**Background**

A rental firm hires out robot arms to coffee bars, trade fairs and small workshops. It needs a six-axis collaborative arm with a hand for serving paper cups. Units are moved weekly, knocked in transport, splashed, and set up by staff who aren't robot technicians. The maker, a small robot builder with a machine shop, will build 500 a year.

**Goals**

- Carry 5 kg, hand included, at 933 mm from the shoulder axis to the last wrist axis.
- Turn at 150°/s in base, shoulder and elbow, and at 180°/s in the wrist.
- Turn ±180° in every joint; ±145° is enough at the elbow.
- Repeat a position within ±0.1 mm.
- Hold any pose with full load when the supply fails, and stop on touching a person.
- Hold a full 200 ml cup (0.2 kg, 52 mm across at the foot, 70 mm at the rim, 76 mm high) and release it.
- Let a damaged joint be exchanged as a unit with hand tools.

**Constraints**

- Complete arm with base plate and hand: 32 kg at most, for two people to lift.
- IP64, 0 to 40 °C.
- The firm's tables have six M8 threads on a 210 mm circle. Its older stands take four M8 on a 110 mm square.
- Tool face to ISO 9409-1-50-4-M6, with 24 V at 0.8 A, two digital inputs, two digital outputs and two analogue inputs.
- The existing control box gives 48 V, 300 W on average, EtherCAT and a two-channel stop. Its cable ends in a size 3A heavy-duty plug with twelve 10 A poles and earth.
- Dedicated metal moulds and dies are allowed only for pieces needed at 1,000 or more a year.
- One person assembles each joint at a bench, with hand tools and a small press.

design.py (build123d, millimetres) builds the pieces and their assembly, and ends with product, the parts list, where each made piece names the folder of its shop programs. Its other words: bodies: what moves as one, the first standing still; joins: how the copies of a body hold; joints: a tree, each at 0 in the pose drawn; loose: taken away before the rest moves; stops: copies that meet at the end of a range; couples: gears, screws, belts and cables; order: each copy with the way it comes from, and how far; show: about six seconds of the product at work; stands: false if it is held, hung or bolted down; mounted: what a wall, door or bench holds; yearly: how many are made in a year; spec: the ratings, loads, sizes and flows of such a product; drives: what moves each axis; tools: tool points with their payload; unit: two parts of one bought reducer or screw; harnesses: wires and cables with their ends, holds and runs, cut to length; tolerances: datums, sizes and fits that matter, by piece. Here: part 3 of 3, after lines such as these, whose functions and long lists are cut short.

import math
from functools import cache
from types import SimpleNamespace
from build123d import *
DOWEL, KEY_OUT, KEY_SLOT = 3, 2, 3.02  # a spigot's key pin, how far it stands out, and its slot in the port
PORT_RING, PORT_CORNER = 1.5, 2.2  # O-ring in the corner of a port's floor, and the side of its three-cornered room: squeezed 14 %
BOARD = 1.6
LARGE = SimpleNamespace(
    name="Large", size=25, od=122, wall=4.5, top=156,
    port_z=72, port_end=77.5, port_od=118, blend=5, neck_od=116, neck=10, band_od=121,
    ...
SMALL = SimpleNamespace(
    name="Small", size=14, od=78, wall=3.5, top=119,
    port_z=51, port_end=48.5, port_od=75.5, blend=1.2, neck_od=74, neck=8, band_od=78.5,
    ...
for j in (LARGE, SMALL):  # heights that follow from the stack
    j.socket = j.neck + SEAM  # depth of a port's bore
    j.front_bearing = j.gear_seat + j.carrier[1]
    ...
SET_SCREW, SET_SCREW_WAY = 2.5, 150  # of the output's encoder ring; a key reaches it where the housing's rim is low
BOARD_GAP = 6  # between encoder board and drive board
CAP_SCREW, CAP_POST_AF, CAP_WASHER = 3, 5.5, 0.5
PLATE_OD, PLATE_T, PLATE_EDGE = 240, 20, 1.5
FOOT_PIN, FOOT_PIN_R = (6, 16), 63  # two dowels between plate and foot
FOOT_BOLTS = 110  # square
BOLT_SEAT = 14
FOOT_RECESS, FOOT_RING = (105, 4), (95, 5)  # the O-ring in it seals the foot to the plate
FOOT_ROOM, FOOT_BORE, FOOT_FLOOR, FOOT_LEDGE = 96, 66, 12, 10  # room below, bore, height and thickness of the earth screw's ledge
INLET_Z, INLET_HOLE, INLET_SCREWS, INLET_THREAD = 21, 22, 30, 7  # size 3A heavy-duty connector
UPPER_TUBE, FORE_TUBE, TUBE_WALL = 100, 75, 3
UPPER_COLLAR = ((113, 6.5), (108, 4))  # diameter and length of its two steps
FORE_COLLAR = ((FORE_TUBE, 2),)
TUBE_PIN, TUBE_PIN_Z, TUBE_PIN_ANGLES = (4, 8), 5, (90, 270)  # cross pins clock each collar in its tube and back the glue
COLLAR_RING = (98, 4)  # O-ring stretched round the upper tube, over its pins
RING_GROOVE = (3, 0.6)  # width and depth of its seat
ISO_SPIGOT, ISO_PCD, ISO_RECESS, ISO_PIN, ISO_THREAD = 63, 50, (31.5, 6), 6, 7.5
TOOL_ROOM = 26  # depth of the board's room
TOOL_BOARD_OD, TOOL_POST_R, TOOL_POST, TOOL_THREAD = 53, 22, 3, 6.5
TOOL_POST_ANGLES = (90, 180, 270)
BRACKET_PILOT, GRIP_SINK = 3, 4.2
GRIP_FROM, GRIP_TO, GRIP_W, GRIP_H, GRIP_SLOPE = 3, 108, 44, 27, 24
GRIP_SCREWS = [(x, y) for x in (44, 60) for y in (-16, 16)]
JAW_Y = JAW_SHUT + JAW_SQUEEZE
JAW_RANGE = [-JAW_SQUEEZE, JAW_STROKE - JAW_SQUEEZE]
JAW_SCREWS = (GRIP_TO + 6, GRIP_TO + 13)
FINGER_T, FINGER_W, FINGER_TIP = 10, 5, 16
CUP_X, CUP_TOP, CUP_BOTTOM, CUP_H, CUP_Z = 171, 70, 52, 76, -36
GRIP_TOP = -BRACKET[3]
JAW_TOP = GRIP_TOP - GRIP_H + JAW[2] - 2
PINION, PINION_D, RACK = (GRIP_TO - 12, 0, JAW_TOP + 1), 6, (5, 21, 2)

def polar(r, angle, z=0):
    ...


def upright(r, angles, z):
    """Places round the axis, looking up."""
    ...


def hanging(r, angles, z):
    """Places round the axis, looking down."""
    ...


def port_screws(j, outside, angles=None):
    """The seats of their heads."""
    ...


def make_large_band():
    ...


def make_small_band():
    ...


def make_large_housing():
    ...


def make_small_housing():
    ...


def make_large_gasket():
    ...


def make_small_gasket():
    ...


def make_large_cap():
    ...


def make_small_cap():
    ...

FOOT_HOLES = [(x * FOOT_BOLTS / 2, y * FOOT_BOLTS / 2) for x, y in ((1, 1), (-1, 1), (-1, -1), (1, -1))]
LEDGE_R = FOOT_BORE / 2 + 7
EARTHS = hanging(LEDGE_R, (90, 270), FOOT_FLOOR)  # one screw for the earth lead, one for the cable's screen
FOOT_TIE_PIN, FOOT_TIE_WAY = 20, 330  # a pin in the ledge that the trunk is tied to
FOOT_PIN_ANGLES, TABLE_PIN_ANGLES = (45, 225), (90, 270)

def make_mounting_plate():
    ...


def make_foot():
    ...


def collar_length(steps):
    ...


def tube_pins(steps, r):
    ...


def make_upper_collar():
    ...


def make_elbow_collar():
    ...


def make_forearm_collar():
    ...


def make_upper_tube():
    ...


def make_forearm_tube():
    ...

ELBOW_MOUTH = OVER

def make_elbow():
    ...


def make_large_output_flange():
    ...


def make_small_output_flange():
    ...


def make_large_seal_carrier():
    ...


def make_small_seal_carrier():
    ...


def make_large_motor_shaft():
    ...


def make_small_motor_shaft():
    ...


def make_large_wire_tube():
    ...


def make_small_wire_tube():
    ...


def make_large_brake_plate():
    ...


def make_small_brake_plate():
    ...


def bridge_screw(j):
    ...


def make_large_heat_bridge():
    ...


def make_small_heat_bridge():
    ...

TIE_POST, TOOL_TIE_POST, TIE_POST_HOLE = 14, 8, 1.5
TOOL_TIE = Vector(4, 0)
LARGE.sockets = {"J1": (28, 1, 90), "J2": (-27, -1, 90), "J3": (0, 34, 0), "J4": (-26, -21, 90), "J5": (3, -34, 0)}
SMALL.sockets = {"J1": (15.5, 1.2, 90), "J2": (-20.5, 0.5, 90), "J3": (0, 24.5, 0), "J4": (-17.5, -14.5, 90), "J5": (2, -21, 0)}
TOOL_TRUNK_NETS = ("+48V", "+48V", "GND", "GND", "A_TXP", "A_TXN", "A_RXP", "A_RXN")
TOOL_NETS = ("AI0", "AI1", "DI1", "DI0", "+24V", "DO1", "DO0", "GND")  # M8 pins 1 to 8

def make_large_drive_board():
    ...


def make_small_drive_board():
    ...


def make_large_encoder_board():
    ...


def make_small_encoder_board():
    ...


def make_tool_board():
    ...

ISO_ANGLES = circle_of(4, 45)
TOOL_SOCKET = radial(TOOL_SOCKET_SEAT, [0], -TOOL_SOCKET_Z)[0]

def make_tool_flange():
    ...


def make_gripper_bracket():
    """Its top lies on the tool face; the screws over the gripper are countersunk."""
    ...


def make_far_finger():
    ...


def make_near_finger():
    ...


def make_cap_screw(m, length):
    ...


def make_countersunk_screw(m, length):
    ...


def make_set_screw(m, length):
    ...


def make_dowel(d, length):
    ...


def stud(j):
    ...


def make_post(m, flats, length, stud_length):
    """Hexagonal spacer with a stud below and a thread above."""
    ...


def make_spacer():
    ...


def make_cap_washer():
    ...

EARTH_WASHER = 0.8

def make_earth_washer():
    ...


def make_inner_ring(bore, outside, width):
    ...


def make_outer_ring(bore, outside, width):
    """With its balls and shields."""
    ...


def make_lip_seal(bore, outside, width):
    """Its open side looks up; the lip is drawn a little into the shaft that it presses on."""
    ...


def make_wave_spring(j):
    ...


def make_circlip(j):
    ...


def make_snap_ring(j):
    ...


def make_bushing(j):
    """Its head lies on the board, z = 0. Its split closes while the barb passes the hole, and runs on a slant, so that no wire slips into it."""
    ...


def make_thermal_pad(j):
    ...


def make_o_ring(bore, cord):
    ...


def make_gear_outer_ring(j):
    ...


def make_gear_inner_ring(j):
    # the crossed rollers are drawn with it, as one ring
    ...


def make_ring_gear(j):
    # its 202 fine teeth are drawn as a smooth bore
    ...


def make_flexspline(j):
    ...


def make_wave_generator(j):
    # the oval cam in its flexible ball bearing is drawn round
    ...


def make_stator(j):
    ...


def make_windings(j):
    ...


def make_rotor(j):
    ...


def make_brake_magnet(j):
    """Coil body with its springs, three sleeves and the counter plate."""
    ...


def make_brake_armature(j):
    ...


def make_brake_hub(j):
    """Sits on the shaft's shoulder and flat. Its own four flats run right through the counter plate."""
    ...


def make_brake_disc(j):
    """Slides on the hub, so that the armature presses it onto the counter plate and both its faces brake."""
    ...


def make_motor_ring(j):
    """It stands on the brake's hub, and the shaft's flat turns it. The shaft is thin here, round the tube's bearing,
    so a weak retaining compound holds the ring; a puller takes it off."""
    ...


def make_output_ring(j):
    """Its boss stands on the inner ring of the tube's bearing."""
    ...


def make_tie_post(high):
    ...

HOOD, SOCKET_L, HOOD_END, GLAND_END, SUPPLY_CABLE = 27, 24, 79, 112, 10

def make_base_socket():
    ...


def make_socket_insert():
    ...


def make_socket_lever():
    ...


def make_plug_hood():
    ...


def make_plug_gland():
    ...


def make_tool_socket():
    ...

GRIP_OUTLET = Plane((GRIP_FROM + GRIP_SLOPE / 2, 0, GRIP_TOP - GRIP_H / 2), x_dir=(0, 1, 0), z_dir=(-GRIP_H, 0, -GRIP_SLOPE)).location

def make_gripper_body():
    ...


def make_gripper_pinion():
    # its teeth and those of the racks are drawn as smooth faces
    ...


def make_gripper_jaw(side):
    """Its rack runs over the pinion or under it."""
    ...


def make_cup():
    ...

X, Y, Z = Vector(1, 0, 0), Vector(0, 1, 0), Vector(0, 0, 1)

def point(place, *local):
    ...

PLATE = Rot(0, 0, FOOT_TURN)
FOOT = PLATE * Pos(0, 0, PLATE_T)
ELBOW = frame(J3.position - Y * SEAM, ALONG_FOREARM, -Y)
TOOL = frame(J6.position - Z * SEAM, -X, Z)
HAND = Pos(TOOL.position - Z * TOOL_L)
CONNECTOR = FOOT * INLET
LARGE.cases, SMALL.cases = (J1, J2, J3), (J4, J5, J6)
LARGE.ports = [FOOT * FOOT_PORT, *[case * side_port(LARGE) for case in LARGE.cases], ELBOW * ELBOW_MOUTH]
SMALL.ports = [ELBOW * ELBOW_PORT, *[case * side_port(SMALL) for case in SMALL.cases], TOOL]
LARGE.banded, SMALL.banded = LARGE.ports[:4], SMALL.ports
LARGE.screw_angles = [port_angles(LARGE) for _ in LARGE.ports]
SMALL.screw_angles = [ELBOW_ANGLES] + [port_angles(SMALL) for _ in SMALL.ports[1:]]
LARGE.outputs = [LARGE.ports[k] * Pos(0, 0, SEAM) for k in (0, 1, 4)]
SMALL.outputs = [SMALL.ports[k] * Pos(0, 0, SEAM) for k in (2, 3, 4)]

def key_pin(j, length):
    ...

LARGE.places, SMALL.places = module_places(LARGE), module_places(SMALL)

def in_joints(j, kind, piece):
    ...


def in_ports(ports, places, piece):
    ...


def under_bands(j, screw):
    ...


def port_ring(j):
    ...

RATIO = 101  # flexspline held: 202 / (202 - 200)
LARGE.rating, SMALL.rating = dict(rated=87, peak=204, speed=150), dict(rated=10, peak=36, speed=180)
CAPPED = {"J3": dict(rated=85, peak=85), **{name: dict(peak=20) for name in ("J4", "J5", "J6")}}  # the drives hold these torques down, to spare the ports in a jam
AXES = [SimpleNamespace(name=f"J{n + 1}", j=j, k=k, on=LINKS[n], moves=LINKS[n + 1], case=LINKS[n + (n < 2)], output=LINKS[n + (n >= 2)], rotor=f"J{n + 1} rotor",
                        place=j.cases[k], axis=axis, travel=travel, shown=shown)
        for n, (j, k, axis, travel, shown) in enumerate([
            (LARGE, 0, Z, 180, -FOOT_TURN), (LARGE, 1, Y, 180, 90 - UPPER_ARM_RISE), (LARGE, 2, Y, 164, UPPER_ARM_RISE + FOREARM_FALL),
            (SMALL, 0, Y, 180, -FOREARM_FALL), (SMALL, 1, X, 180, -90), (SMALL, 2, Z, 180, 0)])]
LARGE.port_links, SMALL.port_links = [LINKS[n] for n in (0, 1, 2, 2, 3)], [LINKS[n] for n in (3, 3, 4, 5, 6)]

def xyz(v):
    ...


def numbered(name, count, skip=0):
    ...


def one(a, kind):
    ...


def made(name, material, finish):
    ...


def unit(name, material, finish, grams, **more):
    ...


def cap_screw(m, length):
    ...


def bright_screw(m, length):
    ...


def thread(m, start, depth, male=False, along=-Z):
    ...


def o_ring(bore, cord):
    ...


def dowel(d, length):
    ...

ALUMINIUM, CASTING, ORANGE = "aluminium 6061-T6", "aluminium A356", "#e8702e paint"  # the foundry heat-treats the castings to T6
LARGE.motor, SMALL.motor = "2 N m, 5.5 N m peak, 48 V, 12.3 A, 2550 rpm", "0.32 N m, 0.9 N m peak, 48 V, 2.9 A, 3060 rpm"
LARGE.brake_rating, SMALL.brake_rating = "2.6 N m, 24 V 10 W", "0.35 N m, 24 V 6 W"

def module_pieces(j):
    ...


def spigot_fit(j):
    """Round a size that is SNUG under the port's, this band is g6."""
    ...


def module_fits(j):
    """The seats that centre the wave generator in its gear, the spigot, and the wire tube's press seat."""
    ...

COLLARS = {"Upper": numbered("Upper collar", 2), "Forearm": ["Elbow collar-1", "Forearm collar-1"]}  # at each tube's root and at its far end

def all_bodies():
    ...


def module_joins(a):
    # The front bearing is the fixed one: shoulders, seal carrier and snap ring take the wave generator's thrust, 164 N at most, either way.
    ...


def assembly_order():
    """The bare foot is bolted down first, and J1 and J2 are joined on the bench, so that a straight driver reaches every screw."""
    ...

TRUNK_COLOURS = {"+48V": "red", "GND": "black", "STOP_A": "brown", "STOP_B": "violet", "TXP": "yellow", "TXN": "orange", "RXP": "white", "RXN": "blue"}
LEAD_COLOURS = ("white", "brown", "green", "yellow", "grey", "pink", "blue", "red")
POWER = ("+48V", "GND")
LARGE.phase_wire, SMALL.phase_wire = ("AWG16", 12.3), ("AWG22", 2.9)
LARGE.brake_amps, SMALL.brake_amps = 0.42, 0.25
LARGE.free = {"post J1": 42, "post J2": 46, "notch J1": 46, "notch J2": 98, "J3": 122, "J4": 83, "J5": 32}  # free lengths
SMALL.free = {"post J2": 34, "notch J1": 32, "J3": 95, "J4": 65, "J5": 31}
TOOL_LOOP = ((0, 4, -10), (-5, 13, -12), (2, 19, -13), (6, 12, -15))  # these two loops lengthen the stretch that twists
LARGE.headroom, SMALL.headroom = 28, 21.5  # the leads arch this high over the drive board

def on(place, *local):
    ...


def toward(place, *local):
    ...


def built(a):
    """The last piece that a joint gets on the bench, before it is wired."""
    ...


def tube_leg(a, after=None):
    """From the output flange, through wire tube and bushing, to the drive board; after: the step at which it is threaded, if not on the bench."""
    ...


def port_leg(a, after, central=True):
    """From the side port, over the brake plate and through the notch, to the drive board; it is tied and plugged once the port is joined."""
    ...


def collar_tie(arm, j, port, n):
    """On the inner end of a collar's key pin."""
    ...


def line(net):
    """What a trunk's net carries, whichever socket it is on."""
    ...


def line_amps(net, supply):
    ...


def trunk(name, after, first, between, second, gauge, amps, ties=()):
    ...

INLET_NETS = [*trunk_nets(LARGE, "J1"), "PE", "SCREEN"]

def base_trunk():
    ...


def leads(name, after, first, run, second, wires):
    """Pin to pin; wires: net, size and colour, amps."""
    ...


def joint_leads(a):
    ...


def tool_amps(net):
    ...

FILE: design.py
def harnesses():
    a1, a2, a3, a4, a5, a6 = AXES
    socket, outlet = TOOL * TOOL_SOCKET, HAND * GRIP_OUTLET
    tie = {"tie": "Tool tie post-1", "at": on(TOOL, TOOL_TIE + polar(3, 115, TOOL_POST + BOARD + 4 - TOOL_ROOM)), "along": toward(TOOL, polar(1, 25))}
    tool = SimpleNamespace(name="tool", end={"board": "Tool board-1", "ref": "J1"}, nets=TOOL_TRUNK_NETS, holds={"tool post": tie}, run=["tool post", 7, "tool"])
    return [
        base_trunk(),
        trunk("Shoulder trunk", built(a2), port_leg(a1, "@J2"), [215], tube_leg(a2), "AWG20", 5.3),
        trunk("Upper arm trunk", "@Upper end 2", port_leg(a2, "@upper tube", False), [44, "collar 1", 330, "collar 2", 44], port_leg(a3, "@J3", False), "AWG20", 4,
              collar_tie("Upper", LARGE, 2, 1) | collar_tie("Upper", LARGE, 3, 2)),
        trunk("Forearm trunk", "@Forearm end 2", tube_leg(a3, "@forearm"), [290, on(ELBOW, 5, 0, 50), on(ELBOW, 35, 0, 95), "collar 1", 280, "collar 2", 36], port_leg(a4, "@J4", False), "AWG20", 3,
              collar_tie("Forearm", SMALL, 0, 1) | collar_tie("Forearm", SMALL, 1, 2)),
        trunk("Wrist 1 trunk", built(a4), tube_leg(a4), [170], port_leg(a5, "@J5"), "AWG24", 2.4),
        trunk("Wrist 2 trunk", built(a5), tube_leg(a5), [170], port_leg(a6, "@J6"), "AWG24", 1.7),
        trunk("Tool trunk", "Tool socket-1", tube_leg(a6, "@tool flange"), [171, *[on(TOOL, *p) for p in TOOL_LOOP]], tool, "AWG24", 1.1),
        *[harness for a in AXES for harness in joint_leads(a)],
        leads("Tool socket leads", "Tool socket-1", {"on": "Tool socket-1", "by": "lead", "at": on(socket, 0, 0, -9), "out": toward(socket, -Z), "row": toward(socket, Y), "pitch": 0.8},
              [15], {"board": "Tool board-1", "ref": "J2", "fitted_in_place": True}, [(net, f"AWG28 PTFE {colour}", tool_amps(net)) for net, colour in zip(TOOL_NETS, LEAD_COLOURS)]),
        {"name": "Gripper lead",
         "ends": {"tool": {"on": "Tool socket-1", "by": "M8 8", "at": on(socket, 0, 0, 9), "out": toward(socket, Z), "row": toward(socket, Y), "exit": xyz(-Z)},
                  "gripper": {"on": "Gripper body-1", "by": "lead", "at": on(outlet, 0, 0, 5), "out": toward(outlet, Z)}},
         "runs": [["tool", 135, on(HAND, -62, 0, -35), on(HAND, -30, 0, -55), "gripper"]],
         "cables": [{"kind": "8x0.14 black robot cable", "d": 4.5, "from": "tool", "to": "gripper",
                     "cores": [[net, str(pin), str(pin), colour, min(tool_amps(net), 0.5)] for pin, (net, colour) in enumerate(zip(TOOL_NETS, LEAD_COLOURS), 1)]}]},
        {"name": "Supply cable",  # only the start of its 6 m is drawn
         "ends": {"plug": {"on": "Base socket-1", "drawn": "Supply plug gland-1", "by": "heavy-duty", "amps": 10, "at": on(CONNECTOR, 0, 0, GLAND_END), "out": toward(CONNECTOR, Z)},
                  "control box": {"by": "open", "at": on(CONNECTOR, 0, PLATE_T + INLET_Z - SUPPLY_CABLE / 2 - 0.5, GLAND_END + 180), "out": toward(CONNECTOR, -Z)}},
         "runs": [["plug", 190, "control box"]],
         "cables": [{"kind": "12x0.25 screened grey hybrid cable, data as two foil-screened 100 ohm twisted pairs", "d": SUPPLY_CABLE, "from": "plug", "to": "control box",
                     "cores": [[net, str(pin), str(pin), (TRUNK_COLOURS | {"PE": "green-yellow", "SCREEN": "grey"})[line(net)] + " 1 mm2" * (net in (*POWER, "STOP_A", "PE")),
                                line_amps(net, 6.3)] for pin, net in enumerate(INLET_NETS, 1)]}]},
    ]


if __name__ == "__main__":
    assembly = Compound(children=[
        PLATE * make_mounting_plate(),  # Mounting plate-1
        *[FOOT * place * make_dowel(*FOOT_PIN) for place in upright(FOOT_PIN_R, FOOT_PIN_ANGLES, -FOOT_PIN[1] / 2)],  # Foot dowel
        FOOT * make_foot(),  # Foot-1
        FOOT * Pos(polar(LEDGE_R, FOOT_TIE_WAY, FOOT_FLOOR + 2)) * make_dowel(DOWEL, FOOT_TIE_PIN),  # Foot tie pin-1
        FOOT * Pos(0, 0, FOOT_RECESS[1] / 2) * make_o_ring(*FOOT_RING),  # Foot ring-1
        *[FOOT * Pos(x, y, BOLT_SEAT) * make_cap_screw(8, 30) for x, y in FOOT_HOLES],  # Foot screw
        *[FOOT * place * Pos(0, 0, EARTH_WASHER) * make_cap_screw(4, 8) for place in EARTHS],  # Earth screw
        *[FOOT * place * make_earth_washer() for place in EARTHS],  # Earth washer
        CONNECTOR * make_base_socket(),  # Base socket-1
        CONNECTOR * make_socket_insert(),  # Base socket insert-1
        CONNECTOR * make_socket_lever(),  # Base socket lever-1
        *[CONNECTOR * Pos(side * INLET_SCREWS / 2, 0, 3) * make_cap_screw(3, 8) for side in (-1, 1)],  # Socket screw
        CONNECTOR * make_plug_hood(),  # Supply plug-1
        CONNECTOR * make_plug_gland(),  # Supply plug gland-1
        *in_joints(LARGE, "housing", make_large_housing()),  # Large housing
        *in_joints(LARGE, "cap", make_large_cap()),  # Large cap
        *in_joints(LARGE, "gasket", make_large_gasket()),  # Large gasket
        *in_joints(LARGE, "cap screw", make_cap_screw(CAP_SCREW, 8)),  # Large cap screw
        *in_joints(LARGE, "cap washer", make_cap_washer()),  # Large cap washer
        *in_joints(LARGE, "key pin", make_dowel(DOWEL, LARGE.key_pin)),  # Large key pin
        *in_joints(LARGE, "long cap post", make_post(CAP_SCREW, CAP_POST_AF, LARGE.cap_posts[0], stud(LARGE))),  # Large long cap post
        *in_joints(LARGE, "short cap post", make_post(CAP_SCREW, CAP_POST_AF, LARGE.cap_posts[1], stud(LARGE))),  # Large short cap post
        *in_joints(LARGE, "output seal", make_lip_seal(LARGE.spigot, LARGE.gear_od, LARGE.output_seal)),  # Large output seal
        *in_joints(LARGE, "shaft seal", make_lip_seal(LARGE.bearing[0], *LARGE.shaft_seal)),  # Large shaft seal
        *in_joints(LARGE, "crossed roller outer ring", make_gear_outer_ring(LARGE)),  # Large crossed roller outer ring
        *in_joints(LARGE, "crossed roller inner ring", make_gear_inner_ring(LARGE)),  # Large crossed roller inner ring
        *in_joints(LARGE, "ring gear", make_ring_gear(LARGE)),  # Large ring gear
        *in_joints(LARGE, "flexspline", make_flexspline(LARGE)),  # Large flexspline
        *in_joints(LARGE, "wave generator", make_wave_generator(LARGE)),  # Large wave generator
        *in_joints(LARGE, "circlip", make_circlip(LARGE)),  # Large circlip
        *in_joints(LARGE, "gear screw", make_cap_screw(LARGE.screw, LARGE.gear_screw)),  # Large gear screw
        *in_joints(LARGE, "output flange", make_large_output_flange()),  # Large output flange
        *in_joints(LARGE, "flange screw", make_cap_screw(LARGE.screw, LARGE.flange_screw)),  # Large flange screw
        *in_joints(LARGE, "wire tube", make_large_wire_tube()),  # Large wire tube
        *in_joints(LARGE, "inner seal", make_lip_seal(*LARGE.nose_seal)),  # Large inner seal
        *in_joints(LARGE, "seal carrier", make_large_seal_carrier()),  # Large seal carrier
        *in_joints(LARGE, "carrier screw", make_countersunk_screw(*LARGE.carrier_screw)),  # Large carrier screw
        *in_joints(LARGE, "snap ring", make_snap_ring(LARGE)),  # Large snap ring
        *in_joints(LARGE, "stator", make_stator(LARGE)),  # Large stator
        *in_joints(LARGE, "windings", make_windings(LARGE)),  # Large windings
        *in_joints(LARGE, "rotor", make_rotor(LARGE)),  # Large rotor
        *in_joints(LARGE, "motor shaft", make_large_motor_shaft()),  # Large motor shaft
        *in_joints(LARGE, "shaft bearing inner ring", make_inner_ring(*LARGE.bearing)),  # Large shaft bearing inner ring
        *in_joints(LARGE, "shaft bearing outer ring", make_outer_ring(*LARGE.bearing)),  # Large shaft bearing outer ring
        *in_joints(LARGE, "wave spring", make_wave_spring(LARGE)),  # Large wave spring
        *in_joints(LARGE, "tube bearing inner ring", make_inner_ring(*LARGE.tube_bearing)),  # Large tube bearing inner ring
        *in_joints(LARGE, "tube bearing outer ring", make_outer_ring(*LARGE.tube_bearing)),  # Large tube bearing outer ring
        *in_joints(LARGE, "brake plate", make_large_brake_plate()),  # Large brake plate
        *in_joints(LARGE, "plate screw", make_cap_screw(*LARGE.plate_screw)),  # Large plate screw
        *in_joints(LARGE, "brake magnet", make_brake_magnet(LARGE)),  # Large brake magnet
        *in_joints(LARGE, "brake armature", make_brake_armature(LARGE)),  # Large brake armature
        *in_joints(LARGE, "brake hub", make_brake_hub(LARGE)),  # Large brake hub
        *in_joints(LARGE, "brake disc", make_brake_disc(LARGE)),  # Large brake disc
        *in_joints(LARGE, "brake screw", make_cap_screw(*LARGE.brake_screw)),  # Large brake screw
        *in_joints(LARGE, "motor encoder ring", make_motor_ring(LARGE)),  # Large motor encoder ring
        *in_joints(LARGE, "output encoder ring", make_output_ring(LARGE)),  # Large output encoder ring
        *in_joints(LARGE, "output ring screw", make_set_screw(SET_SCREW, SET_SCREW)),  # Large output ring screw
        *in_joints(LARGE, "board post", make_post(LARGE.post, LARGE.post_af, LARGE.board_post, stud(LARGE))),  # Large board post
        *in_joints(LARGE, "encoder board", make_large_encoder_board()),  # Large encoder board
        *in_joints(LARGE, "board spacer", make_post(LARGE.post, LARGE.post_af, BOARD_GAP, 6)),  # Large board spacer
        *in_joints(LARGE, "drive board", make_large_drive_board()),  # Large drive board
        *in_joints(LARGE, "board screw", make_cap_screw(LARGE.post, 6)),  # Large board screw
        *in_joints(LARGE, "tie post", make_tie_post(TIE_POST)),  # Large tie post
        *in_joints(LARGE, "bushing", make_bushing(LARGE)),  # Large bushing
        *in_joints(LARGE, "heat bridge", make_large_heat_bridge()),  # Large heat bridge
        *in_joints(LARGE, "bridge screw", make_cap_screw(*bridge_screw(LARGE))),  # Large bridge screw
        *in_joints(LARGE, "thermal pad", make_thermal_pad(LARGE)),  # Large thermal pad
        *under_bands(LARGE, make_cap_screw(LARGE.screw, LARGE.port_screw)),  # Large port screw
        *in_ports(LARGE.ports, [Pos(0, 0, 0.4 * PORT_RING - LARGE.socket)], make_o_ring(*port_ring(LARGE))),  # Large port ring
        *in_joints(SMALL, "housing", make_small_housing()),  # Small housing
        *in_joints(SMALL, "cap", make_small_cap()),  # Small cap
        *in_joints(SMALL, "gasket", make_small_gasket()),  # Small gasket
        *in_joints(SMALL, "cap screw", make_cap_screw(CAP_SCREW, 8)),  # Small cap screw
        *in_joints(SMALL, "cap washer", make_cap_washer()),  # Small cap washer
        *in_joints(SMALL, "key pin", make_dowel(DOWEL, SMALL.key_pin)),  # Small key pin
        *in_joints(SMALL, "long cap post", make_post(CAP_SCREW, CAP_POST_AF, SMALL.cap_posts[0], stud(SMALL))),  # Small long cap post
        *in_joints(SMALL, "short cap post", make_post(CAP_SCREW, CAP_POST_AF, SMALL.cap_posts[1], stud(SMALL))),  # Small short cap post
        *in_joints(SMALL, "output seal", make_lip_seal(SMALL.spigot, SMALL.gear_od, SMALL.output_seal)),  # Small output seal
        *in_joints(SMALL, "shaft seal", make_lip_seal(SMALL.bearing[0], *SMALL.shaft_seal)),  # Small shaft seal
        *in_joints(SMALL, "crossed roller outer ring", make_gear_outer_ring(SMALL)),  # Small crossed roller outer ring
        *in_joints(SMALL, "crossed roller inner ring", make_gear_inner_ring(SMALL)),  # Small crossed roller inner ring
        *in_joints(SMALL, "ring gear", make_ring_gear(SMALL)),  # Small ring gear
        *in_joints(SMALL, "flexspline", make_flexspline(SMALL)),  # Small flexspline
        *in_joints(SMALL, "wave generator", make_wave_generator(SMALL)),  # Small wave generator
        *in_joints(SMALL, "circlip", make_circlip(SMALL)),  # Small circlip
        *in_joints(SMALL, "gear screw", make_cap_screw(SMALL.screw, SMALL.gear_screw)),  # Small gear screw
        *in_joints(SMALL, "output flange", make_small_output_flange()),  # Small output flange
        *in_joints(SMALL, "flange screw", make_cap_screw(SMALL.screw, SMALL.flange_screw)),  # Small flange screw
        *in_joints(SMALL, "wire tube", make_small_wire_tube()),  # Small wire tube

        *in_joints(SMALL, "inner seal", make_lip_seal(*SMALL.nose_seal)),  # Small inner seal
        *in_joints(SMALL, "seal carrier", make_small_seal_carrier()),  # Small seal carrier
        *in_joints(SMALL, "carrier screw", make_countersunk_screw(*SMALL.carrier_screw)),  # Small carrier screw
        *in_joints(SMALL, "snap ring", make_snap_ring(SMALL)),  # Small snap ring
        *in_joints(SMALL, "stator", make_stator(SMALL)),  # Small stator
        *in_joints(SMALL, "windings", make_windings(SMALL)),  # Small windings
        *in_joints(SMALL, "rotor", make_rotor(SMALL)),  # Small rotor
        *in_joints(SMALL, "motor shaft", make_small_motor_shaft()),  # Small motor shaft
        *in_joints(SMALL, "shaft bearing inner ring", make_inner_ring(*SMALL.bearing)),  # Small shaft bearing inner ring
        *in_joints(SMALL, "shaft bearing outer ring", make_outer_ring(*SMALL.bearing)),  # Small shaft bearing outer ring
        *in_joints(SMALL, "wave spring", make_wave_spring(SMALL)),  # Small wave spring
        *in_joints(SMALL, "tube bearing inner ring", make_inner_ring(*SMALL.tube_bearing)),  # Small tube bearing inner ring
        *in_joints(SMALL, "tube bearing outer ring", make_outer_ring(*SMALL.tube_bearing)),  # Small tube bearing outer ring
        *in_joints(SMALL, "brake plate", make_small_brake_plate()),  # Small brake plate
        *in_joints(SMALL, "plate screw", make_cap_screw(*SMALL.plate_screw)),  # Small plate screw
        *in_joints(SMALL, "brake magnet", make_brake_magnet(SMALL)),  # Small brake magnet
        *in_joints(SMALL, "brake armature", make_brake_armature(SMALL)),  # Small brake armature
        *in_joints(SMALL, "brake hub", make_brake_hub(SMALL)),  # Small brake hub
        *in_joints(SMALL, "brake disc", make_brake_disc(SMALL)),  # Small brake disc
        *in_joints(SMALL, "brake screw", make_cap_screw(*SMALL.brake_screw)),  # Small brake screw
        *in_joints(SMALL, "motor encoder ring", make_motor_ring(SMALL)),  # Small motor encoder ring
        *in_joints(SMALL, "output encoder ring", make_output_ring(SMALL)),  # Small output encoder ring
        *in_joints(SMALL, "output ring screw", make_set_screw(SET_SCREW, SET_SCREW)),  # Small output ring screw
        *in_joints(SMALL, "board post", make_post(SMALL.post, SMALL.post_af, SMALL.board_post, stud(SMALL))),  # Small board post
        *in_joints(SMALL, "encoder board", make_small_encoder_board()),  # Small encoder board
        *in_joints(SMALL, "board spacer", make_post(SMALL.post, SMALL.post_af, BOARD_GAP, 6)),  # Small board spacer
        *in_joints(SMALL, "drive board", make_small_drive_board()),  # Small drive board
        *in_joints(SMALL, "board screw", make_cap_screw(SMALL.post, 6)),  # Small board screw
        *in_joints(SMALL, "tie post", make_tie_post(TIE_POST)),  # Small tie post
        *in_joints(SMALL, "bushing", make_bushing(SMALL)),  # Small bushing
        *in_joints(SMALL, "heat bridge", make_small_heat_bridge()),  # Small heat bridge
        *in_joints(SMALL, "bridge screw", make_cap_screw(*bridge_screw(SMALL))),  # Small bridge screw
        *in_joints(SMALL, "thermal pad", make_thermal_pad(SMALL)),  # Small thermal pad
        *under_bands(SMALL, make_cap_screw(SMALL.screw, SMALL.port_screw)),  # Small port screw
        *in_ports(SMALL.ports, [Pos(0, 0, 0.4 * PORT_RING - SMALL.socket)], make_o_ring(*port_ring(SMALL))),  # Small port ring
        *[port * make_large_band() for port in LARGE.banded],  # Large band
        *[port * make_small_band() for port in SMALL.banded],  # Small band
        *[port * make_upper_collar() for port in LARGE.ports[2:4]],  # Upper collar
        *in_ports(LARGE.ports[2:4], [key_pin(LARGE, LARGE.collar_pin)], make_dowel(DOWEL, LARGE.collar_pin)),  # Upper collar pin
        *[port * Pos(0, 0, collar_length(UPPER_COLLAR) + TUBE_PIN_Z) * make_o_ring(*COLLAR_RING) for port in LARGE.ports[2:4]],  # Collar ring
        LARGE.ports[2] * Pos(0, 0, collar_length(UPPER_COLLAR)) * make_upper_tube(),  # Upper tube-1
        *in_ports(LARGE.ports[2:4], tube_pins(UPPER_COLLAR, UPPER_TUBE / 2 - RING_GROOVE[1] - TUBE_PIN[1]), make_dowel(*TUBE_PIN)),  # Upper tube pin
        ELBOW * make_elbow(),  # Elbow-1
        *in_ports([ELBOW * ELBOW_MOUTH], port_screws(LARGE, LARGE.od), make_cap_screw(LARGE.screw, 16)),  # Elbow screw
        SMALL.ports[0] * make_elbow_collar(),  # Elbow collar-1
        SMALL.ports[1] * make_forearm_collar(),  # Forearm collar-1
        *in_ports(SMALL.ports[:2], [key_pin(SMALL, SMALL.collar_pin)], make_dowel(DOWEL, SMALL.collar_pin)),  # Forearm collar pin
        SMALL.ports[0] * Pos(0, 0, collar_length(FORE_COLLAR)) * make_forearm_tube(),  # Forearm tube-1
        *in_ports(SMALL.ports[:2], tube_pins(FORE_COLLAR, FORE_TUBE / 2 - TUBE_PIN[1]), make_dowel(*TUBE_PIN)),  # Forearm tube pin
        TOOL * make_tool_flange(),  # Tool flange-1
        TOOL * TOOL_SOCKET * make_tool_socket(),  # Tool socket-1
        *[TOOL * place * make_spacer() for place in upright(TOOL_POST_R, TOOL_POST_ANGLES, -TOOL_ROOM)],  # Tool board spacer
        TOOL * Pos(0, 0, TOOL_POST - TOOL_ROOM) * make_tool_board(),  # Tool board-1
        TOOL * Pos(TOOL_TIE + Z * (TOOL_POST + BOARD - TOOL_ROOM)) * make_tie_post(TOOL_TIE_POST),  # Tool tie post-1
        *[TOOL * place * make_cap_screw(SMALL.post, 10) for place in upright(TOOL_POST_R, TOOL_POST_ANGLES, TOOL_POST + BOARD - TOOL_ROOM)],  # Tool board screw
        HAND * make_gripper_bracket(),  # Gripper bracket-1
        HAND * Pos(-ISO_PCD / 2, 0, -6) * make_dowel(ISO_PIN, 12),  # Tool dowel-1
        *[HAND * place * make_cap_screw(6, 16) for place in hanging(ISO_PCD / 2, ISO_ANGLES[1:3], GRIP_TOP)],  # Bracket screw
        *[HAND * place * make_countersunk_screw(6, 16) for place in hanging(ISO_PCD / 2, ISO_ANGLES[::3], GRIP_TOP)],  # Bracket flush screw
        HAND * make_gripper_body(),  # Gripper body-1
        *[HAND * Pos(x, y, -GRIP_SINK) * make_cap_screw(4, 12) for x, y in GRIP_SCREWS],  # Gripper screw
        HAND * Location(PINION, (0, -90, 0)) * make_gripper_pinion(),  # Gripper pinion-1
        HAND * Pos(0, JAW_Y, 0) * make_gripper_jaw(1),  # Far jaw-1
        HAND * Pos(0, -JAW_Y, 0) * make_gripper_jaw(-1),  # Near jaw-1
        HAND * Pos(0, 0, JAW_TOP) * make_far_finger(),  # Far finger-1
        HAND * Pos(0, 0, JAW_TOP) * make_near_finger(),  # Near finger-1
        *[HAND * Pos(x, side * JAW_Y, JAW_TOP + FINGER_T) * make_cap_screw(3, 16) for side in (1, -1) for x in JAW_SCREWS],  # Finger screw
        HAND * Pos(CUP_X, 0, CUP_Z) * make_cup(),  # Paper cup-1
    ])

SOCKET = "heavy-duty connector size 3A, bulkhead housing with gasket, lever and 12-pole + PE crimp insert, 10 A"
PLUG = "heavy-duty connector size 3A, top-entry hood with M20 gland, 10 A"
GRIPPER = "parallel gripper with servo motor, self-locking worm gear, rack and pinion, 24 V 0.5 A, 20 mm stroke, 80 N"

# Supply rails
#   48 V, 6.3 A in ordinary work and 18 A for seconds, on two contacts and two wires a pole: from the control box and its slow 10 A fuse through
#     the base connector and from drive board to drive board (J1 in, J2 out) on AWG20 as far as J4. Each small board passes it on through
#     a slow 4 A fuse, on AWG24, at last to the tool board. The box's braking resistor hangs on the arm's side of its contactor, and holds
#     this rail under 54 V in a stop too.
#   STOP_A, 48 V, 0.7 A and 1.4 A while the brakes lift, fused at 2 A: from before the contactor, through channel A of the box's stop relay. It is the
#     only supply of the gate drivers and brake coils. Once the relay is open no motor can feed it: all torque is off and the brakes close.
#   STOP_B, 24 V, 2 mA, fused at 0.5 A: channel B. An AND gate on each board needs it to enable the gate driver and to switch the brake.
#     To free a person, the box's hold-to-run release gives both lines with the contactor open: the logic then runs from STOP_A and lifts the chosen brake.
#   5 V, 0.35 A and 3.3 V, 0.25 A: made by two converters on each drive board behind a 1.5 A fuse, for its encoder board and its logic.
#   24 V, 1 A without end and 2 A for seconds: made and fused on the tool board, for the tool socket and the gripper.
# In each joint: motor on the board's three-phase bridge (J3), brake on its chopper (J4: 24 V to lift, 12 V to hold),
# both absolute encoders through the encoder board (J5), so that a motor takes its load before its brake lifts.
# The drives limit the current to the joint's peak or capped torque: 18 A (J1 and J2) and 7.4 A (J3) on an MR30 plug, which bears 15 A without end
# and 30 A for seconds, and 2.5 A on a 10 A JST VH (J4 to J6).
# Loads: at full level reach with the payload, of which a gripper is part, J2 bears 123 N m. Its gear's life is rated at a mean of 87 N m over
# the work cycle, its motor gives 141 N m through it without end, and 81 N m are left under the peak for speeding up. Its brake holds 263 N m.
# The gripper's force is set by program, to a few newtons for a paper cup. Full, that weighs 0.2 kg and hangs in the fingers by its taper;
# the 5 kg are the arm's rating at its flange.
# All screws are class 10.9 or better and get medium thread locker, but for the earth screws and those on the ABS caps, which nylon washers hold.
product = {
    "name": "Six-axis collaborative robot arm, 5 kg",
    "yearly": 500,
    "pieces": {
        **made("Mounting plate", ALUMINIUM, "#303234 anodised"), **made("Foot", ALUMINIUM, "aluminium"), **made("Elbow", CASTING, ORANGE),
        **made("Upper tube", ALUMINIUM, "aluminium"), **made("Upper collar", ALUMINIUM, "aluminium"),
        **made("Forearm tube", ALUMINIUM, "aluminium"), **made("Forearm collar", ALUMINIUM, "aluminium"), **made("Elbow collar", ALUMINIUM, "aluminium"),
        **made("Tool flange", ALUMINIUM, "aluminium"), **made("Tool board", "FR4", "green"),
        **made("Gripper bracket", ALUMINIUM, "aluminium"),
        **made("Far finger", "phenolic laminate", "#5e3424 plastic"), **made("Near finger", "phenolic laminate", "#5e3424 plastic"),
        **module_pieces(LARGE), **module_pieces(SMALL),
        "Elbow screw": cap_screw(LARGE.screw, 16) | {"finish": ORANGE},  # no band hides these: their heads are painted
        "Foot dowel": dowel(*FOOT_PIN), "Foot tie pin": dowel(DOWEL, FOOT_TIE_PIN),
        "Foot screw": bright_screw(8, 30), "Earth screw": cap_screw(4, 8), "Earth washer": {"bought": "ISO7089 M4"}, "Socket screw": bright_screw(3, 8),
        "Base socket": unit(SOCKET, "zinc die casting", "#9a9c9c paint", 24), "Base socket insert": unit(SOCKET, "PC", "light grey plastic", 12),
        "Base socket lever": unit(SOCKET, "spring steel", "zinc steel", 10, flexible=True),
        "Supply plug": unit(PLUG, "zinc die casting", "#9a9c9c paint", 60), "Supply plug gland": unit(PLUG, "PA6", "#a4a6a4 plastic", 12),
        "Collar ring": o_ring(*COLLAR_RING), "Foot ring": o_ring(*FOOT_RING),
        "Upper collar pin": dowel(DOWEL, LARGE.collar_pin), "Forearm collar pin": dowel(DOWEL, SMALL.collar_pin),
        "Upper tube pin": dowel(*TUBE_PIN), "Forearm tube pin": dowel(*TUBE_PIN),
        "Tool tie post": unit(f"through-hole turret terminal 3 x {TOOL_TIE_POST}", "brass", "tin", 0.3),
        "Tool socket": unit("circular connector M8 A, 8 pins, panel, screw-in with leads, 30 V, 1.5 A", "brass, nickel plated", "nickel", 6,
                            threads=[{**thread(8, (0, 0, 0), 9, True), "pitch": 0.5}]),
        "Tool board spacer": unit(f"spacer sleeve M2.5, 5 x {TOOL_POST}", "aluminium", "aluminium", 0.1), "Tool board screw": cap_screw(SMALL.post, 10),
        "Tool dowel": dowel(ISO_PIN, 12), "Bracket screw": bright_screw(6, 16), "Bracket flush screw": {"bought": "ISO10642 M6x16"},
        "Gripper body": unit(GRIPPER, "aluminium", "black paint", 400, threads=[thread(4, (x, y, GRIP_TOP), 8) for x, y in GRIP_SCREWS]),
        **{jaw: unit(GRIPPER, "steel", "blackened steel", 15, threads=[thread(3, (x, 0, JAW_TOP), 8) for x in JAW_SCREWS]) for jaw in ("Far jaw", "Near jaw")},
        "Gripper pinion": unit(GRIPPER, "steel", "bright steel", 1.5),
        "Gripper screw": cap_screw(4, 12), "Finger screw": cap_screw(3, 16),
        "Paper cup": unit("paper cup 200 ml", "card", "white paper", 5, prop=True),
    },
    "tolerances": {**module_fits(LARGE), **module_fits(SMALL), "Upper collar": spigot_fit(LARGE), "Elbow collar": spigot_fit(SMALL), "Forearm collar": spigot_fit(SMALL)},
    "bodies": all_bodies(),
    "joins": [
        *[join for a in AXES for join in module_joins(a)],
        *[[end, f"{arm} tube-1", "glue"] for arm, ends in COLLARS.items() for end in ends],
        *[[f"{arm} collar pin-{n}", end, "press"] for arm, ends in COLLARS.items() for n, end in enumerate(ends, 1)],
        *[[f"{arm} tube pin-{n + 1}", ends[n // 2], "press"] for arm, ends in COLLARS.items() for n in range(4)],
        *[[pin, "Mounting plate-1", "press"] for pin in numbered("Foot dowel", 2)], ["Foot tie pin-1", "Foot-1", "press"],
        ["Tool dowel-1", "Gripper bracket-1", "press"], ["Tool tie post-1", "Tool board-1", "solder"],
        ["Base socket lever-1", "Supply plug-1", "snap"],
    ],
    "joints": [
        *[{"name": a.name, "type": "hinge", "on": a.on, "moves": a.moves, "at": xyz(a.place.position), "axis": xyz(a.axis),
           "range": [-a.travel - a.shown, a.travel - a.shown]} for a in AXES],
        *[{"name": a.rotor, "type": "hinge", "on": a.case, "moves": a.rotor, "at": xyz(a.place.position), "axis": xyz(a.axis)} for a in AXES],
        *[{"name": name, "type": "slide", "on": "tool", "moves": jaw, "at": xyz(point(HAND, GRIP_TO, 0, JAW_TOP)), "axis": [0, side, 0], "range": JAW_RANGE}
          for name, jaw, side in (("grip", "far jaw", 1), ("near grip", "near jaw", -1))],
        {"name": "pinion", "type": "hinge", "on": "tool", "moves": "pinion", "at": xyz(point(HAND, *PINION)), "axis": [1, 0, 0]},
        {"name": "cup", "type": "slide", "on": "tool", "moves": "cup", "at": xyz(point(HAND, CUP_X, 0, JAW_TOP)), "axis": [0, 0, 1], "range": [0, 40], "loose": True},
    ],
    "stops": [{"joint": name, "at": at, "between": [jaw, "Gripper body-1"]} for jaw, name in (("Far jaw-1", "grip"), ("Near jaw-1", "near grip")) for at in JAW_RANGE],
    "couples": [
        *[{"follows": a.rotor, "drive": a.name, "ratio": RATIO if a.case == a.on else -RATIO, "between": [one(a, "wave generator"), one(a, "ring gear")], "unit": True} for a in AXES],
        {"follows": "pinion", "drive": "grip", "ratio": -360 / (math.pi * PINION_D), "between": ["Gripper pinion-1", "Far jaw-1"], "unit": True},
        {"follows": "near grip", "drive": "pinion", "ratio": -math.pi * PINION_D / 360, "between": ["Near jaw-1", "Gripper pinion-1"], "unit": True},
    ],
    "drives": [
        *[{"joint": a.name, "by": [one(a, "stator"), one(a, "rotor")], **a.j.rating, **CAPPED.get(a.name, {}), "brake": True} for a in AXES],
        {"joint": "grip", "by": ["Gripper body-1", "Gripper pinion-1"], "rated": 80, "peak": 80, "speed": 25, "brake": True},  # its worm gear locks itself
    ],
    "tools": [{"on": "Tool flange-1", "at": xyz(HAND.position), "payload_kg": 5}],
    "harnesses": harnesses(),
    "order": assembly_order(),
    "show": [
        {"move": {"J2": -22, "J3": 12, "J4": 10}, "seconds": 1},
        {"move": {"J1": -100, "J2": -30, "J3": -5, "J4": 35, "J6": 50}, "seconds": 1.5},
        {"move": {"J1": -130, "J2": 14, "J3": -18, "J4": 4, "J5": 15, "J6": 90}, "seconds": 1.2},
        {"move": {"J1": 55, "J2": -25, "J3": 5, "J4": 20, "J5": 0, "J6": -55}, "seconds": 2},
        {"move": {"J1": 0, "J2": 0, "J3": 0, "J4": 0, "J6": 0}, "seconds": 1.2},
        {"move": {"grip": 8}, "seconds": 0.6},
    ],
    "stands": False,
    "mounted": ["Mounting plate-1"],  # by six M8 screws and two dowels, which belong to the user's table
    "spec": {"grams": 28100, "volts": 48, "watts": 300, "ip": 64,  # the arm's 25 kg, with 2.4 kg of plate and 0.7 kg of gripper
             "mates": [["Tool flange-1", f"PCD {ISO_PCD}"], ["Foot-1", f"holes {FOOT_BOLTS}"]]},
}
